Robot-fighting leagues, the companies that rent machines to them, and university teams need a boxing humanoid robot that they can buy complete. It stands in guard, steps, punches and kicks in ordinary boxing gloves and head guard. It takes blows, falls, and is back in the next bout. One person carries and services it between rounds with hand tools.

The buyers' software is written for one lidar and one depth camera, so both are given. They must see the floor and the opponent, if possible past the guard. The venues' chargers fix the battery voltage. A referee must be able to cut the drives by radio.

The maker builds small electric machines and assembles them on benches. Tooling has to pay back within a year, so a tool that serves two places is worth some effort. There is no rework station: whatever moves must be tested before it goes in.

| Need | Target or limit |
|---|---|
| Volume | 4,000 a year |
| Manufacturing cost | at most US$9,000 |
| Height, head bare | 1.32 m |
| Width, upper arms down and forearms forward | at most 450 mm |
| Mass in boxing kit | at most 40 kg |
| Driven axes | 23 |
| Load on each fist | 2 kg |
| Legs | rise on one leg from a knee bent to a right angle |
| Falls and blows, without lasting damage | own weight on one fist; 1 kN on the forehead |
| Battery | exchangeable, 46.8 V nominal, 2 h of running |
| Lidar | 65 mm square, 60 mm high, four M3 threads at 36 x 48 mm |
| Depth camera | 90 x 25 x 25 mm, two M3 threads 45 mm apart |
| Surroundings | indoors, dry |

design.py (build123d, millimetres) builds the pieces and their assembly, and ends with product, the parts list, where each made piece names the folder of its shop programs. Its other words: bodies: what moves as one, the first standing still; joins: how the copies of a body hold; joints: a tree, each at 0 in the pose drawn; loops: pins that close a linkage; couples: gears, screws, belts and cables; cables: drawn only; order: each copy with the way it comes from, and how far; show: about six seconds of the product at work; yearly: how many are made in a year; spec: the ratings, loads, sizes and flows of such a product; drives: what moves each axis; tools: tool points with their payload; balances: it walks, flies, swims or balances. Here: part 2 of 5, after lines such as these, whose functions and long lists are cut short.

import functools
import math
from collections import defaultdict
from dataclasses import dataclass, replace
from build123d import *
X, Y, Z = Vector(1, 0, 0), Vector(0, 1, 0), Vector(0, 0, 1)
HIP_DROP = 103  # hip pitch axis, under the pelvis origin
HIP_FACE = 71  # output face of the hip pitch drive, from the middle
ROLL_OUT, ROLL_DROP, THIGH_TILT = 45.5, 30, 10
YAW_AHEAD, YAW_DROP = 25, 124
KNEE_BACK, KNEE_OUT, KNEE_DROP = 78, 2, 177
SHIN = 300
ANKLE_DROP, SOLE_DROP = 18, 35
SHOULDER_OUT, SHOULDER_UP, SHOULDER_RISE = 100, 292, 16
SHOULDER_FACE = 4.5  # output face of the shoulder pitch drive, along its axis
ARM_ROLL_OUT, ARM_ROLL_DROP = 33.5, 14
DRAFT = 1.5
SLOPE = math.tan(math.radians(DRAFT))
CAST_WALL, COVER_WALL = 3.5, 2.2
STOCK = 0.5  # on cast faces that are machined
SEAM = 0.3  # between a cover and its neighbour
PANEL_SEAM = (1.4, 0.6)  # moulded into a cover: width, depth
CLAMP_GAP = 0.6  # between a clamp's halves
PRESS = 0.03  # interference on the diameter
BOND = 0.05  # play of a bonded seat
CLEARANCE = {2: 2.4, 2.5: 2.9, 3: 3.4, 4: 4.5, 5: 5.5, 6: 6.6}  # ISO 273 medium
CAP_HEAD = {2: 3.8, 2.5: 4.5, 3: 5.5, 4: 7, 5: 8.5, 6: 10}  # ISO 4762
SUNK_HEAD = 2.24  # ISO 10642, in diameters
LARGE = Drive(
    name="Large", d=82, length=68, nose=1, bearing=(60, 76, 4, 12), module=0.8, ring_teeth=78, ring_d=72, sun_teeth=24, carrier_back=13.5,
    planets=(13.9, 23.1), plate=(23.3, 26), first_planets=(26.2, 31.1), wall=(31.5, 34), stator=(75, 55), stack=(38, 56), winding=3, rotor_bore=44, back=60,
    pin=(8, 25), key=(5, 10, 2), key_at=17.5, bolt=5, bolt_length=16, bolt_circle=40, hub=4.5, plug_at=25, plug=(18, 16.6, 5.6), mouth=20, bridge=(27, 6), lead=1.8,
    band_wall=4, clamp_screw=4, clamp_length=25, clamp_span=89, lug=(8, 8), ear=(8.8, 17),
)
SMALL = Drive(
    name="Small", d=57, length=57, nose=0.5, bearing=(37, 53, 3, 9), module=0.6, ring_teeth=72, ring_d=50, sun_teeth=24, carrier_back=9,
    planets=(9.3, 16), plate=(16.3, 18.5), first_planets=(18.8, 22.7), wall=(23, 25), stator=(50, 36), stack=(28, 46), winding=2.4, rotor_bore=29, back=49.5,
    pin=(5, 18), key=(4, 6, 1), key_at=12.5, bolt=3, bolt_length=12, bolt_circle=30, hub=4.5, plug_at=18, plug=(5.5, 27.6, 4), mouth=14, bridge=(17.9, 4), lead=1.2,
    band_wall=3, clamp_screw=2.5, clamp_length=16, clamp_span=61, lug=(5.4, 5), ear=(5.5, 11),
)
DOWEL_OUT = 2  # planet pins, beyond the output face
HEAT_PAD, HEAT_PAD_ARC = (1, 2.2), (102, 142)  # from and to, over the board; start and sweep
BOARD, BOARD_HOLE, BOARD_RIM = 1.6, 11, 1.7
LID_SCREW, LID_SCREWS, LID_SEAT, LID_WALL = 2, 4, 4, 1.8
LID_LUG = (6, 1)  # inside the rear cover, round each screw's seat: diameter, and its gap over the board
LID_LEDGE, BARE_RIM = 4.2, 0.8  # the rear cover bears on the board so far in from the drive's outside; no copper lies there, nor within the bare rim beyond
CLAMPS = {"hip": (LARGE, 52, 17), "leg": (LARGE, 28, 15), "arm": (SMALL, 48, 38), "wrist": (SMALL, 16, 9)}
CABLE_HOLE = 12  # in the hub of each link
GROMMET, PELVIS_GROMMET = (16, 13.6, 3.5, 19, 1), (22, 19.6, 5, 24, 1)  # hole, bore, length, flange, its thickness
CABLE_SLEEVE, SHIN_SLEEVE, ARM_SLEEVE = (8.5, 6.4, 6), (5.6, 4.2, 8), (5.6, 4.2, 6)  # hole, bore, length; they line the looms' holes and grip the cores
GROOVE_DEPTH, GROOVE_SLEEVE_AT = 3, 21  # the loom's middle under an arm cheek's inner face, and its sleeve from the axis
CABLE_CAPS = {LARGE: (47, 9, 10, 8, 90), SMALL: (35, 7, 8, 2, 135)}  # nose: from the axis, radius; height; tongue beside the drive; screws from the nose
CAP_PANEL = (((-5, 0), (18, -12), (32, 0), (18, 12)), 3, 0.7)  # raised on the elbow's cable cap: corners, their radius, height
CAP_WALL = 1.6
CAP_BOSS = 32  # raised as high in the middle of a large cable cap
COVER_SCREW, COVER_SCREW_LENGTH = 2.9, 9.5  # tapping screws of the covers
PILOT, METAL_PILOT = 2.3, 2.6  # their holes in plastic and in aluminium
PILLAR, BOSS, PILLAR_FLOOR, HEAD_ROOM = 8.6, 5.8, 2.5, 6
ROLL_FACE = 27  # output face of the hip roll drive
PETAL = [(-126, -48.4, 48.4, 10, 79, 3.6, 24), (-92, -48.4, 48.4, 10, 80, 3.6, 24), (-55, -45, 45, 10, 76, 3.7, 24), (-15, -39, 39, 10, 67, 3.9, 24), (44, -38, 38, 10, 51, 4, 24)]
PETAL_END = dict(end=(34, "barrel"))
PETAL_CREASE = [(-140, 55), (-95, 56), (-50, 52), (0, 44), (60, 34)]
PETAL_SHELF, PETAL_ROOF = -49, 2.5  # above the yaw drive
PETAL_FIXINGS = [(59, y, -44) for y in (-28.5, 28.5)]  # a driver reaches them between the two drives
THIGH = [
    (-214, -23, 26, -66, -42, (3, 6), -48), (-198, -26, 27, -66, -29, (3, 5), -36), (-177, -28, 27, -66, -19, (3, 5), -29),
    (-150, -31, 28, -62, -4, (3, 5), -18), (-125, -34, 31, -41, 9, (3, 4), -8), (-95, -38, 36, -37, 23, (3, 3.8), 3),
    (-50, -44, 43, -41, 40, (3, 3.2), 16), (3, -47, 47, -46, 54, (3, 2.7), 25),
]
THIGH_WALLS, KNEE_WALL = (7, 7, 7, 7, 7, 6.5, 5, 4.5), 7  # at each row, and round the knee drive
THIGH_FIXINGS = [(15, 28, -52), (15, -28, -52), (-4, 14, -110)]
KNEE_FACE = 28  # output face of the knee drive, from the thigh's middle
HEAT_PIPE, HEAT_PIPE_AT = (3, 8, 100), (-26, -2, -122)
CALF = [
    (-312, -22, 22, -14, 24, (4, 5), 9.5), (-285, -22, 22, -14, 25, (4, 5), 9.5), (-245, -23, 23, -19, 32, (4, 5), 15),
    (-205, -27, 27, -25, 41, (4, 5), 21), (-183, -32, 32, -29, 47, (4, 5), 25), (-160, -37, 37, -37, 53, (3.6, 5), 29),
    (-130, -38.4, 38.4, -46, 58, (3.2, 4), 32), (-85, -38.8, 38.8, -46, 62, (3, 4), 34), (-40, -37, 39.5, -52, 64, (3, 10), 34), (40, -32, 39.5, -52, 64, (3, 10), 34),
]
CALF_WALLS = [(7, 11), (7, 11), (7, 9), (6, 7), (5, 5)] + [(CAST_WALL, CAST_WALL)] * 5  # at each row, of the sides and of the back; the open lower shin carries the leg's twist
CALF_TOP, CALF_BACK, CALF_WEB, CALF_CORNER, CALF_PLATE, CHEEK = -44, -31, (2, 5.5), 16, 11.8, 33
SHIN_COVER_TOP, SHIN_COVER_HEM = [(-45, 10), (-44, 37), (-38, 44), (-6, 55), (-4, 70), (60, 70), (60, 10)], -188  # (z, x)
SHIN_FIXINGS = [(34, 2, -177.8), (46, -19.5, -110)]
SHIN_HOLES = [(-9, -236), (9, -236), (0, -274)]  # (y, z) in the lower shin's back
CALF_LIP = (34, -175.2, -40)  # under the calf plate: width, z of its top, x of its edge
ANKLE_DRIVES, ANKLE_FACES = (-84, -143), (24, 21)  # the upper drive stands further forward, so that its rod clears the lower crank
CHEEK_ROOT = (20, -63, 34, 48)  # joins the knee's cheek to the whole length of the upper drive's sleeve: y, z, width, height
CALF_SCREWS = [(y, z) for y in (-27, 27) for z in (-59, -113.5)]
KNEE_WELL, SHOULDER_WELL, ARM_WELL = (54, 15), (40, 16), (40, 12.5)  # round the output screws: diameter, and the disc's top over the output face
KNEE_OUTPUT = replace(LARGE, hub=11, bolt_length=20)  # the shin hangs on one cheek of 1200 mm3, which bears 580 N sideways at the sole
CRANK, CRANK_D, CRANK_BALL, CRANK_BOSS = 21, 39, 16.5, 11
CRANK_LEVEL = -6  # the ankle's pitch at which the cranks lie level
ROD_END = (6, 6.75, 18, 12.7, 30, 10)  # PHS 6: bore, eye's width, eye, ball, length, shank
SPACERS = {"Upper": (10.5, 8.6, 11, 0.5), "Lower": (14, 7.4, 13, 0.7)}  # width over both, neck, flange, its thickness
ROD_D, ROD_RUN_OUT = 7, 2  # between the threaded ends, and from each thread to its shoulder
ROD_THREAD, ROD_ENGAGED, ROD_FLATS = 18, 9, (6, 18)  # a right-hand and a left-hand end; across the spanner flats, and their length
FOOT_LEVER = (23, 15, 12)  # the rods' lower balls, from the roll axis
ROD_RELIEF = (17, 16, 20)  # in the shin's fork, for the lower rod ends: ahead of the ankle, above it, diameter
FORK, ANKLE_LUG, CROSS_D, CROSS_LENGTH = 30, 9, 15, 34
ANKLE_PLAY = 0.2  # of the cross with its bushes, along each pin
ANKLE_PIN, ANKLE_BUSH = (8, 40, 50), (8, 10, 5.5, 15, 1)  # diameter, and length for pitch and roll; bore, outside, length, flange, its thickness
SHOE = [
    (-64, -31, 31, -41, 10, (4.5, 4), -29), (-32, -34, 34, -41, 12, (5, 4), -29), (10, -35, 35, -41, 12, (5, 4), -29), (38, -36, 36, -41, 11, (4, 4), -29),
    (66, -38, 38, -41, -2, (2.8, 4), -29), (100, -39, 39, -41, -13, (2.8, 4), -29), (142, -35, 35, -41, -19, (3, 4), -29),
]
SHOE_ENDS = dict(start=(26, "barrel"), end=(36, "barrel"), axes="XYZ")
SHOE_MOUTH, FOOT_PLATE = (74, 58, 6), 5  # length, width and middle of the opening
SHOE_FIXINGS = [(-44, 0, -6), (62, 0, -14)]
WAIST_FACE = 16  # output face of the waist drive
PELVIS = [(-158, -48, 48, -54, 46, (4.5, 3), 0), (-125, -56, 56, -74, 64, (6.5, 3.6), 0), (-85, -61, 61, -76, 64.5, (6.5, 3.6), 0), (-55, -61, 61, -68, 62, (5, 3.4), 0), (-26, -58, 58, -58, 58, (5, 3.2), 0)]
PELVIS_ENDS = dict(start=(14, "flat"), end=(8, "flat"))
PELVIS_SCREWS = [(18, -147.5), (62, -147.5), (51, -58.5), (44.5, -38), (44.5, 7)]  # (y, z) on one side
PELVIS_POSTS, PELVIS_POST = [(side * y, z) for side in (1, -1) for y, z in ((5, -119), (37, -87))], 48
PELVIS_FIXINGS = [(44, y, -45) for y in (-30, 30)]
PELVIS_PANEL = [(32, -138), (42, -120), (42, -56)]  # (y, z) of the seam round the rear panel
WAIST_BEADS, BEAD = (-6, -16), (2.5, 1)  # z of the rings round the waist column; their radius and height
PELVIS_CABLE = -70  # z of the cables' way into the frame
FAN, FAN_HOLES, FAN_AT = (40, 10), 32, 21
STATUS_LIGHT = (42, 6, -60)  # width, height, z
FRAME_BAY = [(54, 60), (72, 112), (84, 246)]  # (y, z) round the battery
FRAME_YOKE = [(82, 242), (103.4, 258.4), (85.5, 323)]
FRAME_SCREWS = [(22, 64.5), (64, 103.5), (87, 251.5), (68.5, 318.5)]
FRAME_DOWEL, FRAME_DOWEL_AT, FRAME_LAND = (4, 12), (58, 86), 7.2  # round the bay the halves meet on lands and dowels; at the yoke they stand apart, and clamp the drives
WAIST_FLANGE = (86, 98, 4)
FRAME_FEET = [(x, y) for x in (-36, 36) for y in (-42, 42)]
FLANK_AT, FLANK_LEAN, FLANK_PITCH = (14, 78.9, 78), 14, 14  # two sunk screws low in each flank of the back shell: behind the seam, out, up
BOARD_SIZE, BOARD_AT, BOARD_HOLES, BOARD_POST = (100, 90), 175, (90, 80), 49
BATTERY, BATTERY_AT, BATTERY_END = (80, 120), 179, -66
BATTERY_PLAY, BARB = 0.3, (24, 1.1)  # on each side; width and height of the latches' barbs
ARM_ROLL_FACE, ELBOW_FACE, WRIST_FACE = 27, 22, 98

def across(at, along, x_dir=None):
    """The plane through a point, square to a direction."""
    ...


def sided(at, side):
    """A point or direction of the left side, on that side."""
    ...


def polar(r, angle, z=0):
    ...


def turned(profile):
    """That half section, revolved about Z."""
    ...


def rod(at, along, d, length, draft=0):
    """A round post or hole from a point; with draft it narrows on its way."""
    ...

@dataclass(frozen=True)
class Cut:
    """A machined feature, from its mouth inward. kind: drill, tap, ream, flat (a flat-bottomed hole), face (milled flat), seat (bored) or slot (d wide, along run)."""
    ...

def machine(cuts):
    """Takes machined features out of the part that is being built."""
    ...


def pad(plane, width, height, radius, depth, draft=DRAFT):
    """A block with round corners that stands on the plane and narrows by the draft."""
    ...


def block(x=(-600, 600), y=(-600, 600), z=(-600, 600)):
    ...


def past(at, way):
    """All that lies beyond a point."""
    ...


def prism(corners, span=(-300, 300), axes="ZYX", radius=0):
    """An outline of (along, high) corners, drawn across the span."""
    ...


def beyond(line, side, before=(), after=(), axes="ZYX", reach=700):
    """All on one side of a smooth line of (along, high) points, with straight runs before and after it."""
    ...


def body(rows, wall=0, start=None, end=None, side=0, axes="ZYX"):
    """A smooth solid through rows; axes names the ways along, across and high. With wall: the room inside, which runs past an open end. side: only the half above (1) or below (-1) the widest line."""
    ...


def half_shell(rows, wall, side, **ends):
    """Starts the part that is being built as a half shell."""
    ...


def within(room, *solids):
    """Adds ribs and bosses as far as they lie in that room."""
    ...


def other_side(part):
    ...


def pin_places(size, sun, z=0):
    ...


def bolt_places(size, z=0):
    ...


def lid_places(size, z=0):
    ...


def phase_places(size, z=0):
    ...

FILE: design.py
def over_bridge(size, z0, z1, lean=0):
    """An arc that covers the six transistors."""
    (radius, width), (start, sweep) = size.bridge, HEAT_PAD_ARC
    outlines = []
    for z, grow in ((z0, 0), (z1, lean)):
        more = math.degrees(grow / radius)
        inner, outer = ([polar(radius + way * (width / 2 + grow), angle, z) for angle in (start - more, start + sweep / 2, start + sweep + more)] for way in (-1, 1))
        outlines.append(Wire([Edge.make_three_point_arc(*outer), Edge.make_line(outer[2], inner[2]), Edge.make_three_point_arc(*inner[::-1]), Edge.make_line(inner[0], outer[0])]))
    return Solid.make_loft(outlines, ruled=True)


@functools.cache
def make_heat_pad(size):
    """Leads the transistors' heat into the rear cover; drawn as squeezed"""
    return over_bridge(size, *(size.back + BOARD + z for z in HEAT_PAD))


@functools.cache
def make_driver_board(size):
    with BuildPart() as board:
        with BuildSketch():
            Circle(size.d / 2 - BOARD_RIM)
            Circle(BOARD_HOLE / 2, mode=Mode.SUBTRACT)
            with Locations(*lid_places(size)):
                Circle(CLEARANCE[LID_SCREW] / 2, mode=Mode.SUBTRACT)
            with Locations(*phase_places(size)):
                Circle(size.lead / 2 + 0.1, mode=Mode.SUBTRACT)
        extrude(amount=BOARD)
    return board.part


@functools.cache
def make_drive_plug(size):
    """A keyed header on the board, with the angled plugs of the cable that arrives and the one that goes on."""
    top = size.length + size.plug[2]
    with BuildPart() as plug:
        with BuildSketch(Plane.XY.offset(size.back + BOARD)):
            with Locations((size.plug_at, 0)):
                Rectangle(*size.plug[:2])
        extrude(amount=top - size.back - BOARD)
        chamfer(plug.edges().filter_by(Axis.Z).group_by(Axis.X)[-1], 1)
        with Locations((size.plug_at, 0, top)):
            Box(size.plug[0], 0.6, 10, mode=Mode.SUBTRACT)
    return plug.part


def lid_window(size):
    """The openings for the loom and the plugs; the loom's clip stands on the land between them."""
    foot = size.back + BOARD - 0.1
    with BuildPart() as window:
        with BuildSketch(Plane.XY.offset(foot)):
            Circle(size.mouth / 2)
            with Locations((size.plug_at, 0)):
                RectangleRounded(*(side + 0.8 for side in size.plug[:2]), 1.2)
        extrude(amount=size.length - foot + 0.1, taper=-DRAFT)
    return window.part


def rear_cover_cuts(size):
    seats = [Cut("flat", at, -Z, 4.4, size.length - size.back - LID_SEAT) for at in lid_places(size, size.length)]
    return seats + [Cut("drill", at, -Z, LID_SCREW + 0.2, LID_SEAT, through=True) for at in lid_places(size, size.back + LID_SEAT)]


@functools.cache
def cast_rear_cover(size):
    rim, room, ledge, roof = size.d - 2 * BOARD_RIM + 0.3, size.d - 2 * LID_LEDGE, size.back + BOARD, size.length - LID_WALL
    with BuildPart() as cover:
        add(turned([(rim + 0.2, size.back), (size.d - SEAM, size.back), (size.d - SEAM - 0.5, size.length, 1.2), (0, size.length), (0, roof), (room - 0.4, roof, 0.6), (room, ledge), (rim, ledge)]))
        add(over_bridge(size, ledge + HEAT_PAD[1], roof + 0.1, 0.2))
        within(rod(Z * ledge, Z, room + 1, roof - ledge + 0.5), *(rod(at, Z, LID_LUG[0], LID_SEAT + 1, -DRAFT) for at in lid_places(size, ledge + LID_LUG[1])))
        add(lid_window(size), mode=Mode.SUBTRACT)
    return cover.part


@functools.cache
def make_rear_cover(size):
    with BuildPart() as cover:
        add(cast_rear_cover(size))
        machine(rear_cover_cuts(size))
    return cover.part


# ---------------------------------------------------------------- What the links share


def half_band(kind, draft=DRAFT):
    """The drive lies along Y, and Z points to the crown."""
    size, width, _ = CLAMPS[kind]
    outside = size.d / 2 + size.band_wall
    with BuildPart() as band:
        add(rod((0, -width, 0), Y, 2 * outside, 2 * width))
        add(pad(Plane.XY.offset(CLAMP_GAP / 2), 3 * outside, width, 2, outside, draft), mode=Mode.INTERSECT)
    return band.part


def half_clamp(kind, draft):
    """A link's half of the band, with its four lugs."""
    d, height = CLAMPS[kind][0].lug
    with BuildPart() as clamp:
        add(half_band(kind, draft))
        add([rod(at, Z, d, height + STOCK, DRAFT) for at in lug_places(kind, CLAMP_GAP / 2)])
    return clamp.part


def ear(size, at, outward):
    """Carries a clamp screw's head, and runs into the band over its whole height."""
    width, height = size.ear
    return pad(across(Vector(at.X, at.Y, CLAMP_GAP / 2) - outward * (width / 4), Z, outward), 1.5 * width, width, 0.4 * width, height - CLAMP_GAP / 2)


def lug_places(kind, z):
    size, _, pitch = CLAMPS[kind]
    return [Vector(x * size.clamp_span / 2, y * pitch / 2, z) for x in (-1, 1) for y in (-1, 1)]


def cast_bore(size, y0, y1):
    """A clamp's half bore as cast: under size and off centre, which gives it draft."""
    return rod((0, y0, -0.33), Y, size.d - 0.6, y1 - y0)


def clamp_taps(size, spots, deeper=1):
    return [Cut("tap", Vector(at.X, at.Y, CLAMP_GAP / 2), Z, size.clamp_screw, size.clamp_length - size.ear[1] + deeper) for at in spots]


def clamp_holes(size, spots, above=9, room=0.5):
    seat = size.ear[1]
    heads = [Cut("flat", Vector(at.X, at.Y, seat + above), -Z, CAP_HEAD[size.clamp_screw] + room, above) for at in spots]
    return heads + [Cut("drill", Vector(at.X, at.Y, seat), -Z, size.clamp_screw + 0.2, seat, through=True) for at in spots]


def key_hole(size, y):
    return Cut("flat", Vector(0, y, size.d / 2 - 1), Z, size.key[0] + 0.1, size.band_wall + 2.5)


def hub_cuts(size, face_d, spot_face=0, stock=1, sunk=0):
    """Where a link is bolted to an output; in the drive's frame."""
    head = round(SUNK_HEAD * size.bolt, 2)
    cuts = [Cut("face", Z * stock, -Z, face_d, stock), Cut("drill", Vector(), -Z, CABLE_HOLE, size.hub + sunk + 2, CABLE_HOLE + 1, True)]
    cuts += [Cut("flat", at, -Z, size.pin[0] + 0.1, DOWEL_OUT + 0.5) for at in pin_places(size, size.sun_teeth)]
    cuts += [Cut("flat", at, Z, round(head + 0.3, 1), spot_face) for at in bolt_places(size, -size.hub - spot_face) if spot_face]
    return cuts + [Cut("drill", at, Z, CLEARANCE[size.bolt], size.hub + sunk, head + 2 * sunk, True) for at in bolt_places(size, -size.hub - sunk)]


def on_plane(plane, cuts):
    return [cut.placed(plane) for cut in cuts]


def pillar(at, way):
    """Stands in a casting, behind a cover's boss; way points to the cover."""
    return pad(across(at, -way, Y), PILLAR - 0.4, PILLAR - 0.4, 2.5, 90, -0.6)


def pillar_cuts(at, way, reach):
    seat = Vector(at) - way * PILLAR_FLOOR
    return [Cut("flat", seat - way * reach, way, HEAD_ROOM, reach), Cut("drill", seat, way, 3.2, PILLAR_FLOOR, through=True)]


def screw_bosses(room, spots, way):
    """Adds a cover's bosses, cored down to the wall."""
    within(room, *(rod(at, way, BOSS, 90, -0.7) for at in spots))
    heights = [max((hit - Vector(at)).dot(way) for hit, _ in room.find_intersection_points(Axis(at, way))) for at in spots]
    add([rod(at, way, PILOT, min(max(height - 1.5, COVER_SCREW_LENGTH - PILLAR_FLOOR + 0.6), 22), 0.5) for at, height in zip(spots, heights)], mode=Mode.SUBTRACT)


def screw_well(at, way, grow=0):
    return rod(Vector(at) + way * (PILLAR_FLOOR - grow), way, HEAD_ROOM + 2 * grow, 110, -0.8)


def screw_wells(room, spots, way):
    """Adds the hollow pillars in which a cover's screws are sunk; way points outward."""
    within(room, *(screw_well(at, way, PILLAR_FLOOR - 0.8).moved(Pos(way * -0.8)) for at in spots))
    add([hole for at in spots for hole in (screw_well(at, way), rod(at, way, 3.3, PILLAR_FLOOR + 1, 1))], mode=Mode.SUBTRACT)


def cored(casting, cores):
    with BuildPart() as link:
        add(casting, clean=False)
        add(cores, mode=Mode.SUBTRACT)
    return link.part


def machined(casting, cuts):
    with BuildPart() as link:
        add(casting, clean=False)
        machine(cuts)
    return link.part


@functools.cache
def cast_cap(kind):
    size, width, _ = CLAMPS[kind]
    with BuildPart() as cap:
        add(half_band(kind))
        add([ear(size, at, X * math.copysign(1, at.X)) for at in lug_places(kind, 0)])
        add(cast_bore(size, -width, width), mode=Mode.SUBTRACT)
    return cap.part


def band_seat(kind):
    size, width, _ = CLAMPS[kind]
    return Cut("seat", Y * (width / 2 + 0.5), -Y, size.d, width + 1, through=True)


def cap_cuts(kind):
    return [band_seat(kind), *clamp_holes(CLAMPS[kind][0], lug_places(kind, 0))]


@functools.cache
def make_cap(kind):
    return machined(cast_cap(kind), cap_cuts(kind))


def drop(size, z, less):
    """The drop-shaped outline of a cable cap, nose to +X."""
    nose, tip = CABLE_CAPS[size][:2]
    radius = size.d / 2 - 1.5
    angle = math.degrees(math.acos((radius - tip) / nose))
    back = [polar(radius - less, a, z) for a in (angle, 180, -angle)]
    front = [X * nose + polar(tip - less, a, z) for a in (-angle, 0, angle)]
    return Wire([Edge.make_three_point_arc(*back), Edge.make_line(back[2], front[0]), Edge.make_three_point_arc(*front), Edge.make_line(front[2], back[0])])


def cable_cap_body(size, wall=0):
    height, tongue = CABLE_CAPS[size][2:4]
    return Solid.make_loft([drop(size, -tongue - wall, wall - 0.3), drop(size, height - 3 - wall / 2, wall + 0.3), drop(size, height - wall, wall / 2 + 4)], ruled=True)


def cable_cap_screws(size, z=0):
    return [polar(lid_places(size)[0].length, way * CABLE_CAPS[size][4], z) for way in (1, -1)]


@functools.cache
def make_cable_cap(size):
    """Lies on a drive's rear cover, over plugs and cable."""
    with BuildPart() as cap:
        add(cable_cap_body(size))
        add(cable_cap_body(size, CAP_WALL), mode=Mode.SUBTRACT)
        add(prism([(-60, 0), (size.d / 2 + 0.3, 0), (size.d / 2 + 1.3, -12), (-60, -12)], axes="XYZ"), mode=Mode.SUBTRACT)
        within(cable_cap_body(size, CAP_WALL / 2), *(rod(at, Z, 7.4, 12, -DRAFT) for at in cable_cap_screws(size)))
        add([rod(at, Z, 4.6, 2, DRAFT) for at in cable_cap_screws(size)])
        add([hole for at in cable_cap_screws(size) for hole in (rod(at + Z * 2, Z, 4.8, 12, -DRAFT), rod(at, Z, 2.3, 3))], mode=Mode.SUBTRACT)
        corners, radius, height = CAP_PANEL
        with BuildSketch(Plane.XY.offset(CABLE_CAPS[size][2])) as panel:
            if size is SMALL:
                Polygon(*corners, align=None)
                fillet(vertices(), radius)
            else:
                Circle(CAP_BOSS / 2)
        extrude(amount=height, taper=30)
        with BuildSketch(Plane.XY.offset(CABLE_CAPS[size][2] - CAP_WALL)):
            add(panel.sketch_local)
            offset(amount=-CAP_WALL)
        extrude(amount=height, taper=30, mode=Mode.SUBTRACT)
    return cap.part


def well(size, sizes, grow=0):
    """The cored recess round an output's screws, in the drive's frame."""
    return rod(Z * -size.hub, -Z, sizes[0] + grow, 40, -DRAFT)


def loom_groove(length):
    """Leads the loom from the hub along a cheek's inner face; in the drive's frame."""
    width = ARM_SLEEVE[0] + PRESS + BOND
    mouth = width + 4 * GROOVE_DEPTH * SLOPE
    with BuildPart() as groove:
        with BuildSketch(Plane.YZ):
            with Locations((0, -GROOVE_DEPTH)):
                Circle(width / 2)
                Polygon((-width / 2, 0), (width / 2, 0), (mouth / 2, 2 * GROOVE_DEPTH), (-mouth / 2, 2 * GROOVE_DEPTH), align=None)
        extrude(amount=-length)
    return groove.part


@functools.cache
def make_disc(size, sizes):
    """Closes that recess; a notch on +X lets the cable out, or a blade in."""
    foot, height = sizes[0] - 0.1, sizes[1] - size.hub
    top, notch = foot + 2 * SLOPE * height, max(height - 4, 1.5)
    with BuildPart() as disc:
        add(turned([(foot, 0), (top, height, 1), (0, height), (0, height - 1.8), (foot - 3.4, height - 1.8, 0.6), (foot - 2.8, 0)]))
        add(prism([(-8, -1), (8, -1), (6, notch), (-6, notch)], (10, 60), "YXZ"), mode=Mode.SUBTRACT)
    return disc.part


# The first link of a leg or an arm: clamp, the roll axis out and down from the hub, the roll drive's output face, the hub's height
PITCH_LINKS = {"hip": (ROLL_OUT, ROLL_DROP, ROLL_FACE, 58), "arm": (ARM_ROLL_OUT, ARM_ROLL_DROP, ARM_ROLL_FACE, 42)}
PITCH_HUB = across((0, 0, 0), -Y, X)


def pitch_cradle(kind):
    out, down, _, _ = PITCH_LINKS[kind]
    return across((0, out, -down), -Y, Z)


def pitch_link_cores(kind):
    """Ways to the screws, and pockets that keep the walls even."""
    size = CLAMPS[kind][0]
    screws = [rod(PITCH_HUB.from_local_coords(at), Y, SUNK_HEAD * size.bolt + 0.6, 60, -0.7) for at in bolt_places(size, -size.hub)]
    pockets = [(47, 26, -3, 5)] if kind == "hip" else [(42, 18, 3.5, 3)]
    return [*screws, *(pad(across((0, size.hub, z), Y, X), width, height, radius, 60, -0.7) for width, height, z, radius in pockets)]


@functools.cache
def cast_pitch_link(kind):
    (size, width, _), (out, down, _, height) = CLAMPS[kind], PITCH_LINKS[kind]
    cradle, top, bottom = pitch_cradle(kind), (size.clamp_span + size.lug[0]) / 2 - down + 1.2, -max(height / 2, down + 1)
    with BuildPart() as link:
        add(pad(across((0, -STOCK, (top + bottom) / 2), Y, X), width + 2, top - bottom, 1.4, out + STOCK - CLAMP_GAP / 2, 1))
        if height / 2 > top + 1:
            add(pad(across(Y * -STOCK, Y, X), width - 6, height, width / 2 - 4, size.hub + STOCK))
        add(cradle.location * half_clamp(kind, -1))
        add([cradle.location * cast_bore(size, -width, width), *pitch_link_cores(kind)], mode=Mode.SUBTRACT)
    return link.part


def pitch_link_cable_way(kind):
    """Where the cable crosses to the back of the roll drive."""
    return Vector(0, 10, 0) if kind == "hip" else Vector(0, 6.3, 3.2)


def pitch_link_cuts(kind):
    """It has a hole for the drive's pin at each end, so that it serves on both sides."""
    (size, width, _), face = CLAMPS[kind], PITCH_LINKS[kind][2]
    seat = Cut("seat", Y * (width / 2 + 2), -Y, size.d, width + 4, through=True)
    clamp = [seat, *clamp_taps(size, lug_places(kind, 0), 2.5 if size is LARGE else 1), *(replace(key_hole(size, way * (face - size.key_at)), depth=7) for way in (1, -1))]
    cable = Cut("drill", pitch_link_cable_way(kind) + X * (width / 2 + 2), -X, (CABLE_SLEEVE if size is LARGE else ARM_SLEEVE)[0], width + 4, through=True)
    return [*on_plane(PITCH_HUB, hub_cuts(size, 90)), *on_plane(pitch_cradle(kind), clamp), cable]


@functools.cache
def make_pitch_link(kind):
    return machined(cast_pitch_link(kind), pitch_link_cuts(kind))


# ---------------------------------------------------------------- Hip roll link

PETAL_HUB = across((ROLL_FACE, 0, 0), -X, Z)
YAW_BAND = LARGE.nose + 0.5 + CLAMPS["leg"][1] / 2  # middle of the clamp, from the output face
YAW_CRADLE = across((YAW_AHEAD, 0, YAW_BAND - YAW_DROP), X, Y)


@functools.cache
def petal_skin():
    with BuildPart() as skin:
        add(body(PETAL, side=1, **PETAL_END))
        add(past((YAW_AHEAD, 0, 1 - YAW_DROP), (0.015, 0, -1)), mode=Mode.SUBTRACT)
    return skin.part


def petal_back(shift=0):
    """All behind the link: it steps forward over the yaw drive, to the roll drive's output."""
    low, high = YAW_AHEAD + CLAMP_GAP / 2 + shift, ROLL_FACE - STOCK + shift
    return prism([(-300, low), (-72, low), (-56, high), (300, high), (300, -300), (-300, -300)])


def petal_pocket():
    """All that lies under the cover, down to the hub and round the yaw drive's cradle."""
    with BuildPart() as pocket:
        with BuildSketch(Plane.YZ.offset(ROLL_FACE + LARGE.hub)):
            Polygon((-42, -119), (42, -119), (42, -85), (32, -18), (30, 36), (-30, 36), (-32, -18), (-42, -85), align=None)
            fillet(vertices().group_by(Axis.Y)[-1], 29)
            fillet(vertices().group_by(Axis.Y)[0], 3)
        extrude(amount=50, taper=-DRAFT)
        add(beyond(PETAL_CREASE, 1))
        cradle = rod((YAW_AHEAD, 0, -130), Z, LARGE.d + 2 * CAST_WALL, 90).fuse(block((0, 47), z=(-130, -40)))
        add(cradle.cut(past((YAW_AHEAD, 0, PETAL_SHELF + PETAL_ROOF), (SLOPE, 0, 1))), mode=Mode.SUBTRACT)
    return pocket.part


@functools.cache
def cast_hip_roll_link():
    shelf = past((YAW_AHEAD, 0, PETAL_SHELF), (SLOPE, 0, 1))
    with BuildPart() as link:
        add(petal_skin())
        add(petal_pocket(), mode=Mode.SUBTRACT)
        add([pillar(at, X) for at in PETAL_FIXINGS])
        add([petal_back(), (YAW_CRADLE.location * cast_bore(LARGE, -30, 80)).cut(shelf)], mode=Mode.SUBTRACT)
    return link.part


def hip_roll_link_cuts():
    seat = Cut("seat", Y * -YAW_BAND, Y, LARGE.d, LARGE.length + 1)
    clamp = [seat, *clamp_taps(LARGE, lug_places("leg", 0)), key_hole(LARGE, LARGE.key_at - YAW_BAND)]
    cable = Cut("flat", Vector(70, 0, PETAL_SHELF + 2), -X, 16, 34)
    return [*on_plane(PETAL_HUB, hub_cuts(LARGE, 124, stock=2)), *on_plane(YAW_CRADLE, clamp), cable, *(cut for at in PETAL_FIXINGS for cut in pillar_cuts(at, X, 31))]


@functools.cache
def make_hip_roll_link():
    return machined(cast_hip_roll_link(), hip_roll_link_cuts())


@functools.cache
def make_hip_cover():
    with BuildPart() as cover:
        add(petal_skin())
        add([body(PETAL, COVER_WALL, side=1, **PETAL_END), beyond([(z, x + SEAM) for z, x in PETAL_CREASE], -1)], mode=Mode.SUBTRACT)
        screw_bosses(body(PETAL, COVER_WALL / 2, side=1, **PETAL_END), PETAL_FIXINGS, X)
    return cover.part


# ---------------------------------------------------------------- Thigh

THIGH_HUB = across((0, 0, 0), Z, X)
KNEE = Vector(-KNEE_BACK, 0, -KNEE_DROP)
KNEE_CRADLE = across(KNEE + Y * (KNEE_FACE - LARGE.key_at), X, -Z)
KNEE_CABLE = KNEE + Vector(1, 0, 1).normalized() * 51


def knee_pocket(grow=0):
    """Hollows the rib over the knee drive."""
    return KNEE_CRADLE.location * pad(across((-34, 0, 16 - grow), Z, X), 22 + 2 * grow, 19 + 2 * grow, 2 + grow, 45 + 2 * grow, -1)


@functools.cache
def thigh_room():
    with BuildPart() as room:
        add(body([(z, y0 + wall - 1, y1 - wall + 1, x0 + wall - 1, *rest) for (z, y0, y1, x0, *rest), wall in zip(THIGH, THIGH_WALLS)], 1, side=-1))
        add([past((-42, 0, THIGH[0][0] + 9), (-SLOPE, 0, -1)), rod(KNEE - Y * 60, Y, LARGE.d + 2 * KNEE_WALL, 120)], mode=Mode.SUBTRACT)
        add(knee_pocket())
        add([rod(KNEE - Y * 60, Y, LARGE.d + 2 * CAST_WALL, 120), past(Z * (-LARGE.hub - 0.7), (-SLOPE, 0, 1))], mode=Mode.SUBTRACT)
    return room.part


@functools.cache
def cast_thigh():
    width, (x, y, z) = CLAMPS["leg"][1], HEAT_PIPE_AT
    bed = pad(across((x, y, z), -X, Y), 7.5, HEAT_PIPE[2], 2, 36, -0.7)  # a rib from the knee's band, on which the heat pipe lies
    with BuildPart() as thigh:
        add(body(THIGH, side=-1))
        add([past((-45, 0, 0.3), (-0.015, 0, 1)), past((-48, 0, THIGH[0][0] + 1), (-SLOPE, 0, -1))], mode=Mode.SUBTRACT)
        add(KNEE_CRADLE.location * half_clamp("leg", -1).fuse(pad(across((-40.6, 0, CLAMP_GAP / 2), Z, X), 16.4, width + 0.4, 0.5, 50, -1)).cut(past((-47.7, 0, 0), (-1, 0, -SLOPE))))
        add(thigh_room().cut(bed, *(pillar(at, X) for at in THIGH_FIXINGS)), mode=Mode.SUBTRACT)
        add(KNEE_CRADLE.location * cast_bore(LARGE, -70, 70), mode=Mode.SUBTRACT)
    return thigh.part


def thigh_cuts():
    clamp = [Cut("seat", Y * 20, -Y, LARGE.d, 64, through=True), *clamp_taps(LARGE, lug_places("leg", 0), 2.5), replace(key_hole(LARGE, 0), depth=4.2)]
    cable = Cut("drill", KNEE_CABLE - Y * 34, Y, CABLE_SLEEVE[0], 22, through=True)
    return [*on_plane(THIGH_HUB, hub_cuts(LARGE, 120, stock=2, sunk=1.5)), *on_plane(KNEE_CRADLE, clamp), cable, *(cut for at in THIGH_FIXINGS for cut in pillar_cuts(at, X, at[0] + 38))]


@functools.cache
def make_thigh(side):
    return machined(cast_thigh(), thigh_cuts()) if side > 0 else other_side(make_thigh(1))


@functools.cache
def make_thigh_cover(side):
    if side < 0:
        return other_side(make_thigh_cover(1))
    rows = [(*row[:6], row[6] + SEAM) for row in THIGH]
    with BuildPart() as cover:
        add(body(rows, side=1))
        add(body(rows, COVER_WALL, side=1).cut(past((25, 0, -SEAM - COVER_WALL), (SLOPE, 0, 1)), past((-40, 0, THIGH[0][0] + 9), (0.3, 0, -1))), mode=Mode.SUBTRACT)
        add([past((25, 0, -SEAM), (SLOPE, 0, 1)), past((-48, 0, THIGH[0][0] + 1), (0.5, 0, -1))], mode=Mode.SUBTRACT)
        screw_bosses(body(rows, COVER_WALL / 2), THIGH_FIXINGS, X)
    return cover.part


@functools.cache
def make_heat_pipe():
    with BuildPart() as pipe:
        with BuildSketch():
            RectangleRounded(*HEAT_PIPE[:2], 1.2, align=(Align.MIN, Align.CENTER))
        extrude(amount=HEAT_PIPE[2] / 2, both=True)
    return pipe.part


# ---------------------------------------------------------------- Shin

SHIN_FACE = KNEE_FACE - KNEE_OUT
SHIN_HUB = across((0, SHIN_FACE, 0), -Y, -Z)
CALF_MIDDLE = sum(ANKLE_DRIVES) / 2
ANKLE_KEYS = (Vector(0, 1, -1.4).normalized(), Vector(0, 1, 1.4).normalized())  # where the two drives' pins point
KEYWAY = (4.1, 32.6)  # cored for each pin: width at its end, reach from the drive's axis
SHIN_CABLE = (Vector(3, 39.5, -6), Vector(-3, -4, -11).normalized())  # from the knee's well into the calf
KNEE_CHANNEL = (24, 6, 3.5)  # leads the loom to that hole: length, width, depth
SHIN_CABLE_MOUTH = Vector(-5.5, SHIN_FACE, -36)  # where that hole's sharp lip is cut back


def haunch(way):
    """The knee's cheek runs on down the outer wall, before (1) or behind (-1) the web, and thins as it goes."""
    return past((sum(CALF_WEB) / 2, SHIN_FACE + 0.3, CALF_TOP), (-way * SLOPE / 2, 1, 0.2 if way > 0 else 0.075))


def calf_pocket():
    """Takes the ankle drives from behind."""
    width, bottom = SMALL.d + 4, ANKLE_DRIVES[1] - SMALL.d / 2 - 1.5
    pocket = pad(across((CALF_BACK - 1, 0, bottom + 100), X, Y), width, 200, CALF_CORNER - 2, CALF_WEB[0] - CALF_BACK + 1, 0.8)
    return pocket.cut(haunch(-1))


def calf_room():
    """Open to the front: over the web, and deeper in the lower shin, whose walls thicken toward the ankle."""
    rows = [(z, y0 + side - CAST_WALL, y1 - side + CAST_WALL, x0 + back - CAST_WALL, *rest) for (z, y0, y1, x0, *rest), (side, back) in zip(CALF, CALF_WALLS)]
    with BuildPart() as room:
        add(body(rows, CAST_WALL, side=-1))
        add(prism([(-288, 60), (-285, -60), (-178, -60), (-176.5, CALF_WEB[1]), (-72, CALF_WEB[1]), (-62, CALF_WEB[1] + 2), (-40, CALF_WEB[1] + 2), (-40, 60)]), mode=Mode.INTERSECT)
        add(haunch(1), mode=Mode.SUBTRACT)
    return room.part


def shin_outline():
    """From the side: flat behind the calf, and round at the knee and at the ankle, where two arcs meet at the parting with draft."""
    with BuildPart() as outline:
        with BuildSketch(Plane.XZ):
            for radius, z in ((CHEEK, 0), (ANKLE_LUG, -SHIN)):
                front, back = (Pos(way * radius / 60, z) * Face(Wire.make_circle(radius)) for way in (-1, 1))
                add(front.intersect(back))
            Polygon((CALF_BACK, -SHIN + 50), (-ANKLE_LUG + 0.3, -SHIN - 1), (ANKLE_LUG - 0.3, -SHIN - 1), (50, -SHIN + 100), (50, CALF_TOP - 40), (CHEEK - 0.6, 0), (CALF_BACK, 0), align=None)
            with Locations((CALF_BACK, 0)):
                Rectangle(CHEEK, 2 * CHEEK, align=(Align.MAX, Align.CENTER), mode=Mode.SUBTRACT)
        extrude(amount=60, both=True)
    return outline.part


def calf_lip():
    width, top, edge = CALF_LIP
    return pad(across((edge + 20, 0, top - 15), -X, Y), width, 30, 3, 20).cut(past((edge, 0, top - 7), (-1, 0, -0.9)))


def sleeve_core(z, face, key):
    (width, reach), end, seat = KEYWAY, face - SMALL.key_at + 2.5, face - CALF_WEB[0] + 0.2
    keyway = pad(across(Vector(end, 0, z) + key * (reach - 5), -X, key), 10, width, 1.5, end - CALF_WEB[0] + 1, -DRAFT)
    return keyway.fuse(across((CALF_WEB[0] - 1, 0, z), X).location * turned([(0, 0), (SMALL.d - 0.8, 0), (SMALL.d - 0.9, seat), (54.2, seat), (53.8, seat + 4.8), (0, seat + 4.8)]))

@functools.cache
def shin_body():
    ties = ((-1.5, CALF_MIDDLE, 33, 12), (SHIN_FIXINGS[0][1], SHIN_FIXINGS[0][2] + 3.5, 7.4, 5))  # between sleeves and pillars
    inside = [*(pillar(at, X) for at in SHIN_FIXINGS), *(pad(across((CALF_WEB[1] - 1, y, z), X, Y), width, height, 1, 18.5) for y, z, width, height in ties)]
    inside.append(pad(across((CALF_WEB[1] - 1, *CHEEK_ROOT[:2]), X, Y), *CHEEK_ROOT[2:], 1, ANKLE_FACES[0] - 2))
    for z, face, key in zip(ANKLE_DRIVES, ANKLE_FACES, ANKLE_KEYS):
        foot = Vector(CALF_WEB[1] - 1, 0, z)
        inside += [rod(foot, X, SMALL.d + 5.2, face - 2, 1), rod(foot + key * 30, X, 11.5, face - 11, DRAFT)]
    with BuildPart() as shin:
        add(body(CALF, side=-1))
        add(pad(across((0, 0, ANKLE_DRIVES[1] + 10), -X, Y), 67, 87, CALF_CORNER + 3, 40))
        add(shin_outline(), mode=Mode.INTERSECT)
        add(calf_lip())
        add(calf_room().cut(*inside), mode=Mode.SUBTRACT)
        add([rod(at, -X, PILLAR - 0.9, 18, -0.8) for at in SHIN_FIXINGS])
        add(calf_pocket().cut(*(pad(across((CALF_BACK - 2, 1.15 * y, z), X, Y), 15, 6, 2.5, 40, -0.6) for y, z in CALF_SCREWS)), mode=Mode.SUBTRACT)
        knee_room = [pad(across((35, SHIN_FACE - STOCK - 50, CALF_TOP + 48.5), -X, Y), 100, 100, 2, 75, 0.6), pad(across((-40, SHIN_FACE - STOCK - 27.1, -3.4), X, Y), 54, 100, 4, 67, 0.6)]
        fork = pad(across((-20, 0, -SHIN - 3), X, Y), FORK - 0.4, 40, 3, 40, 1)
        lead = rod((CALF_LIP[2] - 1, *SHIN_FIXINGS[0][1:]), X, HEAD_ROOM - 0.2, 22, 0.8)
        add([*knee_room, fork, lead, rod((ROD_RELIEF[0], -30, ROD_RELIEF[1] - SHIN), Y, ROD_RELIEF[2], 60), *map(sleeve_core, ANKLE_DRIVES, ANKLE_FACES, ANKLE_KEYS)], mode=Mode.SUBTRACT)
    return shin.part


def shin_side_cores():
    length, width, depth = KNEE_CHANNEL
    channel = pad(across((length / 2 - 1, 0, depth - KNEE_OUTPUT.hub), -Z, X), length, width, 2.5, depth + 1, -3)
    return [SHIN_HUB.location * well(KNEE_OUTPUT, KNEE_WELL).fuse(channel)]


@functools.cache
def cast_shin():
    return cored(shin_body(), shin_side_cores())


def shin_cuts():
    cuts = on_plane(SHIN_HUB, hub_cuts(KNEE_OUTPUT, 84, stock=3))
    cuts += [Cut("seat", Vector(0, 0, z), X, SMALL.d + BOND, face - SMALL.nose) for z, face in zip(ANKLE_DRIVES, ANKLE_FACES)]
    cuts += [Cut("tap", Vector(CALF_BACK, y, z), X, 3, 8) for y, z in CALF_SCREWS]
    cuts += [Cut("drill", Vector(-22, y, z), X, 3, 20, through=True) for y, z in SHIN_HOLES]
    cuts += [Cut("slot", Z * (-SHIN - ANKLE_LUG - 1), Z, FORK, 2 * ANKLE_LUG + 1, run=X * 40), Cut("ream", Vector(0, 23, -SHIN), -Y, ANKLE_PIN[0] - 0.02, 46, through=True)]
    return [*cuts, Cut("drill", *SHIN_CABLE, SHIN_SLEEVE[0], 54, through=True), Cut("flat", SHIN_CABLE_MOUTH, Y, 6.5, 3), *(cut for at, reach in zip(SHIN_FIXINGS, (73, 44)) for cut in pillar_cuts(at, X, reach))]


@functools.cache
def make_shin(side):
    return machined(cast_shin(), shin_cuts()) if side > 0 else other_side(make_shin(1))


@functools.cache
def make_shin_cover(side):
    if side < 0:
        return other_side(make_shin_cover(1))
    rows = [(*row[:6], row[6] + SEAM) for row in CALF]
    with BuildPart() as cover:
        half_shell(rows, COVER_WALL, 1)
        add([prism(SHIN_COVER_TOP), past((40, 0, SHIN_COVER_HEM), (SLOPE, 0, -1))], mode=Mode.SUBTRACT)
        screw_bosses(body(rows, COVER_WALL / 2, side=1), SHIN_FIXINGS, X)
    return cover.part


def calf_plate_body(wall=0):
    top, bottom, half = -52.5 - wall, ANKLE_DRIVES[1] - 31.5 + wall, 31.5 - wall
    with BuildPart() as plate:
        with BuildSketch(Plane.YZ.offset(CALF_BACK + wall)):
            Polygon((-half, bottom), (half, bottom), (half, top), (-half, top), align=None)
            fillet(vertices().group_by(Axis.Y)[0], CALF_CORNER + 2 - wall)
            fillet(vertices().group_by(Axis.Y)[-1], 6 - wall)
        extrude(amount=-CALF_PLATE, taper=2)
    return plate.part


@functools.cache
def cast_calf_plate():
    """It is drawn down on the shin; its four feet stand just behind the two ankle drives, and keep them in."""
    backs = [face - SMALL.length - 0.1 for face in ANKLE_FACES]
    with BuildPart() as plate:
        add(calf_plate_body())
        chamfer(plate.faces().sort_by(Axis.X)[0].edges(), 1.5)
        add(calf_plate_body(2), mode=Mode.SUBTRACT)
        feet = [rod((back, y, z), -X, 9, 11, -2) for y in (-26, 26) for back, z in zip(backs, ANKLE_DRIVES)]
        within(calf_plate_body(1), *feet, *(rod((CALF_BACK, y, z), -X, 9.4, 12, -2) for y, z in CALF_SCREWS))
        for z in ANKLE_DRIVES:
            add(across((CALF_BACK - CALF_PLATE, 0, z), X).location * turned([(48, -0.1), (52, -0.1), (51, 0.6), (49, 0.6)]), mode=Mode.SUBTRACT)
    return plate.part


def calf_plate_cuts():
    access = [Cut("drill", Vector(CALF_BACK - 12, side * SHIN_FIXINGS[1][1], SHIN_FIXINGS[1][2]), X, HEAD_ROOM, 4, through=True) for side in (1, -1)]
    return access + [cut for y, z in CALF_SCREWS for cut in (Cut("flat", Vector(CALF_BACK - 12, y, z), X, 6, 6), Cut("drill", Vector(CALF_BACK - 6, y, z), X, CLEARANCE[3], 6, through=True))]


@functools.cache
def make_calf_plate():
    return machined(cast_calf_plate(), calf_plate_cuts())


# ---------------------------------------------------------------- Ankle and foot


@functools.cache
def cast_crank():
    """In the drive's frame."""
    with BuildPart() as crank:
        with BuildSketch(Plane.XY.offset(STOCK)):
            Circle(CRANK_D / 2)
            with Locations((-CRANK + 2, 0)):
                SlotCenterToCenter(4, CRANK_BOSS)
        extrude(amount=-SMALL.hub - STOCK)
        add(rod((-CRANK, 0, 0), -Z, CRANK_BOSS, CRANK_BALL - SPACERS["Upper"][0] / 2))
    return crank.part


def crank_cuts():
    top = CRANK_BALL - SPACERS["Upper"][0] / 2
    return [*hub_cuts(SMALL, 54), Cut("tap", Vector(-CRANK, 0, -top), Z, ROD_END[0], top, through=True)]


@functools.cache
def make_crank():
    return machined(cast_crank(), crank_cuts())


def rod_centres(k):
    """From ball to ball."""
    lever = Vector(FOOT_LEVER[0], FOOT_LEVER[1], FOOT_LEVER[2] - ANKLE_DROP).rotate(Axis.Y, CRANK_LEVEL)
    return round((Vector(ANKLE_FACES[k] + CRANK_BALL, CRANK, ANKLE_DRIVES[k] + SHIN) - lever).length)


def tie_rod_profile(k):
    d, neck = ROD_END[0], ROD_THREAD + ROD_RUN_OUT
    low, high = -ROD_ENGAGED, rod_centres(k) - 2 * ROD_END[4] + ROD_ENGAGED
    return [(0, low), (d, low, 0.6), (d, low + neck), (ROD_D, low + neck + 1), (ROD_D, high - neck - 1), (d, high - neck), (d, high, 0.6), (0, high)]


def tie_rod_cuts(k):
    """The flats by which it is turned to length, under the upper thread."""
    flats, length = ROD_FLATS
    middle = tie_rod_profile(k)[-1][1] - ROD_THREAD - length
    return [Cut("slot", Vector(way * ROD_D / 2, 0, middle), X * -way, length, (ROD_D - flats) / 2, run=Y * 12) for way in (1, -1)]


@functools.cache
def make_tie_rod(k):
    with BuildPart() as tie:
        add(turned(tie_rod_profile(k)))
        machine(tie_rod_cuts(k))
    return tie.part


@functools.cache
def make_rod_end():
    """The bore runs along Y, and the shank points to -Z."""
    bore, width, eye, ball, length, shank = ROD_END
    with BuildPart() as end:
        Cylinder(eye / 2, width, rotation=(90, 0, 0))
        add(turned([(bore, -length), (shank, -length), (shank, -15), (width - 0.3, -10), (width - 0.3, -7), (0, -7), (0, ROD_ENGAGED + 3 - length), (bore, ROD_ENGAGED + 3 - length)]))
        Sphere(ball / 2 + 0.03, rotation=(90, 0, 0), mode=Mode.SUBTRACT)
    return end.part


@functools.cache
def make_rod_end_ball(end):
    """With its two spacers, drawn as one piece"""
    (bore, _, _, ball, _, _), (width, neck, flange, thick) = ROD_END, SPACERS[end]
    with BuildPart() as inner:
        Sphere(ball / 2, rotation=(90, 0, 0))
        Box(2 * ball, width - 2 * thick, 2 * ball, mode=Mode.INTERSECT)
        Cylinder(neck / 2, width, rotation=(90, 0, 0))
        with Locations((0, (width - thick) / 2, 0), (0, (thick - width) / 2, 0)):
            Cylinder(flange / 2, thick, rotation=(90, 0, 0))
        Cylinder(bore / 2, width + 1, rotation=(90, 0, 0), mode=Mode.SUBTRACT)
    return inner.part


def cross_bores():
    width = FORK - 2 * ANKLE_BUSH[4] - ANKLE_PLAY
    return [Cut("ream", Y * (width / 2), -Y, ANKLE_BUSH[1], width, ANKLE_BUSH[1] + 0.8, True), Cut("ream", Vector(CROSS_LENGTH / 2, 0, -ANKLE_DROP), -X, ANKLE_BUSH[1], CROSS_LENGTH, ANKLE_BUSH[1] + 0.8, True)]


def cross_cuts():
    """The bushes' flanges lie on the barrels' ends. Both ends of a barrel are milled in one set-up, which sets its play in the fork."""
    bores, lane = cross_bores(), CROSS_D + 3
    ends = [(bore.at + bore.along * way, other.along) for bore, other in (bores, bores[::-1]) for way in (-lane / 2, bore.depth + lane / 2)]
    return [*(Cut("slot", at + up * (lane / 2), -up, lane, lane - 1, run=Z * lane) for at, up in ends), *bores]


@functools.cache
def cast_cross():
    with BuildPart() as cross:
        add([rod(cut.at - cut.along * STOCK, cut.along, CROSS_D, cut.depth + 2 * STOCK) for cut in cross_bores()])
        with BuildSketch():
            RectangleRounded(12, 12, 3)
        extrude(amount=-ANKLE_DROP)
    return cross.part


@functools.cache
def make_cross():
    return machined(cast_cross(), cross_cuts())


FOOT_FORK = CROSS_LENGTH + 2 * ANKLE_BUSH[4] + ANKLE_PLAY
WELT = SHOE[0][6]


@functools.cache
def cast_foot():
    x, y, z = FOOT_LEVER
    with BuildPart() as foot:
        add(body(SHOE, COVER_WALL + 0.6, side=1, **SHOE_ENDS))
        ribs = [pad(across((30, side * 10.2, WELT + 1), Z, X), 158, 4.5, 2, 18) for side in (1, -1)]
        add(block(z=(WELT, WELT + FOOT_PLATE)).fuse(*ribs).cut(past((70, 0, -12), (0.3, 0, 1)).cut(block(z=(-600, WELT + FOOT_PLATE)))), mode=Mode.INTERSECT)
        add([pad(across((at, 0, top), -Z, X), thick, 2 * y - SPACERS["Lower"][0] + 0.6, 1.5, top - WELT - 1, -0.7) for at, thick, top in ((-x + 1.5, 7.8, 8), (x + 1, 12.6, z + 6.5))])
        gussets = [pad(across((x + 21, side * 7, z), -Z, X), 38, 3.6, 1.5, z - WELT - 1, -0.7) for side in (1, -1)]
        add([gusset.cut(past((x + 7, 0, z - 2), (1, 0, 0.8))) for gusset in gussets])
        add([rod(at, -Z, PILLAR, at[2] - WELT - 1, -1) for at in SHOE_FIXINGS])
    return foot.part


def foot_cuts():
    x, y, z = FOOT_LEVER
    half = y - SPACERS["Lower"][0] / 2
    cuts = [Cut("slot", Z * (z + 7), -Z, FOOT_FORK, z + 16, run=Y * 30), Cut("ream", X * -27, X, ANKLE_PIN[0] - 0.02, 59, through=True)]
    cuts += [Cut("flat", Vector(x, side * (half + 2), z), Y * -side, 22, 2) for side in (1, -1)]
    return [*cuts, Cut("drill", Vector(x, half, z), -Y, ROD_END[0] + 0.1, 2 * half + 1, through=True), *(cut for at in SHOE_FIXINGS for cut in pillar_cuts(at, Z, at[2] - WELT - PILLAR_FLOOR))]


@functools.cache
def make_foot():
    return machined(cast_foot(), foot_cuts())


@functools.cache
def make_shoe():
    length, width, middle = SHOE_MOUTH
    with BuildPart() as shoe:
        half_shell(SHOE, COVER_WALL, 1, **SHOE_ENDS)
        add(pad(across((middle, 0, -8), Z, X), length, width, 12, 30, -DRAFT), mode=Mode.SUBTRACT)
        screw_bosses(body(SHOE, COVER_WALL / 2, side=1, **SHOE_ENDS), SHOE_FIXINGS, Z)
    return shoe.part


@functools.cache
def make_sole():
    with BuildPart() as sole:
        add(body(SHOE, side=-1, **SHOE_ENDS))
        add(block(z=(-600, -SOLE_DROP)), mode=Mode.SUBTRACT)
        add([rod((x, y, WELT), -Z, HEAD_ROOM + 0.5, 10, -DRAFT) for x, y, _ in SHOE_FIXINGS], mode=Mode.SUBTRACT)  # to the shoe's screws
    return sole.part


@functools.cache
def make_ankle_bush():
    bore, outside, length, flange, thick = ANKLE_BUSH
    return turned([(bore + 0.04, thick), (flange, thick), (flange, 0), (outside + PRESS, 0), (outside + PRESS, thick - length, 0.3), (bore + 0.04, thick - length)])


# ---------------------------------------------------------------- Pelvis

HIP_CRADLE = across((0, 0, -HIP_DROP), X, -Z)
WAIST_CRADLE = across((0, 0, 0), X, Y)
SPLIT = across((CLAMP_GAP / 2, 0, 0), X, Y)  # of the frames that are cast in a front and a rear half


def pelvis_bores():
    return [HIP_CRADLE.location * cast_bore(LARGE, -80, 80), (WAIST_CRADLE.location * cast_bore(LARGE, -95, 30)).cut(past((0, 0, -91), (SLOPE, 0, -1)))]


@functools.cache
def cast_pelvis():
    outside, top = LARGE.d + 2 * LARGE.band_wall, WAIST_FACE - LARGE.nose
    with BuildPart() as half:
        add([rod((0, -80, -HIP_DROP), Y, outside, 160), rod((0, 0, -95), Z, outside, 120)])
        with Locations(*(Z * z for z in WAIST_BEADS)):
            Torus(outside / 2 + BEAD[1] - BEAD[0], BEAD[0], rotation=(0, 0, 180))
        add(pad(SPLIT.shift_origin((CLAMP_GAP / 2, 0, top - 100)), 2 * (HIP_FACE - LARGE.nose), 200, 2, 60), mode=Mode.INTERSECT)
        add([WAIST_CRADLE.location * ear(LARGE, Vector(side * y, z), -Y if z < -HIP_DROP else X * side) for y, z in PELVIS_SCREWS for side in (1, -1)])
        add([rod(at, -X, 7, 16, -DRAFT) for at in [*((PELVIS_POST, y, z) for y, z in PELVIS_POSTS), *PELVIS_FIXINGS]])
        add(pelvis_bores(), mode=Mode.SUBTRACT)
    return half.part


def pelvis_cuts():
    """Screw holes on one side and threads on the other: the same half serves in front and behind."""
    cuts = [Cut("seat", Vector(0, side * HIP_FACE, -HIP_DROP), Y * -side, LARGE.d, LARGE.length + 1) for side in (1, -1)]
    cuts += [Cut("seat", Z * WAIST_FACE, -Z, LARGE.d, LARGE.length + 1)]
    cuts += on_plane(WAIST_CRADLE, [*clamp_holes(LARGE, [Vector(at) for at in PELVIS_SCREWS]), *clamp_taps(LARGE, [Vector(-y, z) for y, z in PELVIS_SCREWS]), key_hole(LARGE, WAIST_FACE - LARGE.key_at)])
    cuts += on_plane(HIP_CRADLE, [key_hole(LARGE, side * (HIP_FACE - LARGE.key_at)) for side in (1, -1)])
    cuts += [Cut("drill", Vector(PELVIS_POST, 0, PELVIS_CABLE), -X, PELVIS_GROMMET[0], 10, through=True)]
    return [*cuts, *(Cut("tap", Vector(PELVIS_POST, y, z), -X, 3, 12, through=True) for y, z in PELVIS_POSTS), *(Cut("drill", Vector(at), -X, METAL_PILOT, 8) for at in PELVIS_FIXINGS)]


@functools.cache
def make_pelvis():
    return machined(cast_pelvis(), pelvis_cuts())


def seamed(rows, side):
    return [(*row[:6], row[6] + side * SEAM / 2) for row in rows]


def facing(spots, side):
    """Points of the front, in front (1) or behind (-1)."""
    return [(side * x, y, z) for x, y, z in spots]


def window(x, y, z, side, width, height, radius):
    """An opening through a cover, from x outward."""
    return pad(across((x, y, z), X * side, Y), width, height, radius, 75, -1)


def panel_seam(outline, rows, ends):
    """The groove round a panel of a rear cover."""
    width, depth = PANEL_SEAM
    with BuildPart() as seam:
        with BuildSketch(Plane.YZ.offset(-20)):
            Polygon(*outline, *((-y, z) for y, z in outline[::-1]), align=None)
            fillet(vertices(), 8)
            offset(amount=-width, mode=Mode.SUBTRACT)
        extrude(amount=-70)
        add(body(rows, depth, side=-1, **ends), mode=Mode.SUBTRACT)
    return seam.part


@functools.cache
def make_pelvis_cover(side):
    rows, clear = seamed(PELVIS, side), LARGE.d + 2 * LARGE.band_wall + 1.4
    with BuildPart() as cover:
        half_shell(rows, COVER_WALL, side, **PELVIS_ENDS)
        add([rod((-0.3 * side, -80, -HIP_DROP), Y, clear, 160), rod((-0.3 * side, 0, -50), Z, clear, 50)], mode=Mode.SUBTRACT)
        screw_wells(body(rows, COVER_WALL / 2, side=side, **PELVIS_ENDS), facing(PELVIS_FIXINGS, side), X * side)
        vents = [window(-60, 0, z - HIP_DROP, -1, 56, 2.6, 1.2) for z in (-14, -7, 0, 7, 14)]
        add(window(56, 0, STATUS_LIGHT[2], 1, *STATUS_LIGHT[:2], 1.5) if side > 0 else [*vents, panel_seam(PELVIS_PANEL, rows, PELVIS_ENDS)], mode=Mode.SUBTRACT)
    return cover.part


@functools.cache
def make_status_light():
    with BuildPart() as light:
        add(window(56, 0, STATUS_LIGHT[2], 1, STATUS_LIGHT[0] - 0.1, STATUS_LIGHT[1] - 0.1, 1.45))
        add(block(x=(57, 63)), mode=Mode.INTERSECT)
    return light.part


@functools.cache
def make_board(size, holes):
    with BuildPart() as board:
        with BuildSketch():
            RectangleRounded(*size, 3)
            with Locations(*holes):
                Circle(1.6, mode=Mode.SUBTRACT)
        extrude(amount=BOARD)
    return board.part


HIP_BOARD = ((84, 42), tuple((y, z + HIP_DROP) for y, z in PELVIS_POSTS))
POWER_BOARD = (BOARD_SIZE, tuple((u * BOARD_HOLES[0] / 2, v * BOARD_HOLES[1] / 2) for u in (-1, 1) for v in (-1, 1)))


@functools.cache
def make_fan():
    side, height = FAN
    with BuildPart() as fan:
        with BuildSketch():
            RectangleRounded(side, side, 4)
            with GridLocations(FAN_HOLES, FAN_HOLES, 2, 2):
                Circle(1.7, mode=Mode.SUBTRACT)
        extrude(amount=height)
        with BuildSketch(Plane.XY.offset(height)):
            Circle(15)
            Circle(8, mode=Mode.SUBTRACT)
            with PolarLocations(11, 13):
                Rectangle(7, 0.8, rotation=25, mode=Mode.SUBTRACT)
        extrude(amount=1.5 - height, mode=Mode.SUBTRACT)
        add(block((-11, 11), (-side, -12), (1.5, height - 1.5)).cut(rod((0, 0, 0), Z, 29.6, height)), mode=Mode.SUBTRACT)
    return fan.part


# ---------------------------------------------------------------- Torso

WAIST_HUB = across((0, 0, WAIST_FACE), -Z, X)
FRAME_BOTTOM, FRAME_TOP = FRAME_BAY[0][1], FRAME_YOKE[-1][1]
SHOULDER_AXIS = Y.rotate(Axis.X, SHOULDER_RISE)
SHOULDER_AT = Vector(0, SHOULDER_OUT, SHOULDER_UP) + SHOULDER_AXIS * SHOULDER_FACE


def waist_room(grow=0):
    return rod(Z * (WAIST_FACE + LARGE.hub - grow), Z, 56 + 2 * grow, 60, -5)


@functools.cache
def cast_waist_bracket():
    with BuildPart() as bracket:
        add(rod(Z * (WAIST_FACE - STOCK), Z, 65, FRAME_BOTTOM - WAIST_FACE - 1, -5))
        add(pad(across(Z * (FRAME_BOTTOM + STOCK), -Z, X), *WAIST_FLANGE[:2], 8, WAIST_FLANGE[2] + STOCK, 1))
        add(waist_room(), mode=Mode.SUBTRACT)
    return bracket.part


def waist_bracket_cuts():
    return [*on_plane(WAIST_HUB, hub_cuts(LARGE, 72)), Cut("face", Z * (FRAME_BOTTOM + 1), -Z, 132, 1), *(Cut("drill", Vector(x, y, FRAME_BOTTOM), -Z, CLEARANCE[5], WAIST_FLANGE[2], through=True) for x, y in FRAME_FEET)]


@functools.cache
def make_waist_bracket():
    return machined(cast_waist_bracket(), waist_bracket_cuts())


def tray(outline, depth, wall=0):
    """A drafted block of a symmetric outline on the split plane; with wall, the room in it."""
    with BuildPart() as part:
        with BuildSketch(SPLIT.offset(-bool(wall))):
            Polygon(*outline, *((-y, z) for y, z in outline[::-1]), align=None)
            offset(amount=1 - wall, kind=Kind.INTERSECTION)
            fillet(vertices(), 2.5)
        extrude(amount=depth - wall + bool(wall) - CLAMP_GAP / 2, taper=1)
    return part.part


def frame_openings(side):
    """The battery's way in, from the robot's left, and the two shoulder drives' seats."""
    bay = pad(across((-1, side * 80, BATTERY_AT), X, Y), 50, BATTERY[1] + 2, 1, BATTERY[0] / 2 + 1 + BATTERY_PLAY, 1)
    return [bay, *(across(sided(SHOULDER_AT, way), X, sided(SHOULDER_AXIS, way).cross(X)).location * cast_bore(SMALL, -SMALL.length - 2, 20) for way in (1, -1))]


def flank(way, side):
    """The shell's face at the left (1) or right flank screws, ahead of the seam (1) or behind it."""
    out = Y.rotate(Axis.X, -FLANK_LEAN).rotate(Axis.Z, -side * DRAFT)
    return across(sided(*facing([FLANK_AT], side), way), sided(out, way), sided(X.rotate(Axis.Z, -side * DRAFT), way))


def flank_screws(side, under=0):
    """Each screw's place, so far under that face, and its way in."""
    return [(flank(way, side).from_local_coords((k * FLANK_PITCH / 2, 0, -under)), -flank(way, side).z_dir) for way in (1, -1) for k in (1, -1)]


def frame_lands(x):
    return [Vector(x, way * y, z) for y, z in FRAME_SCREWS[:2] for way in (1, -1)]


def frame_dowels(x):
    return [sided((x, *FRAME_DOWEL_AT), way) for way in (1, -1)]
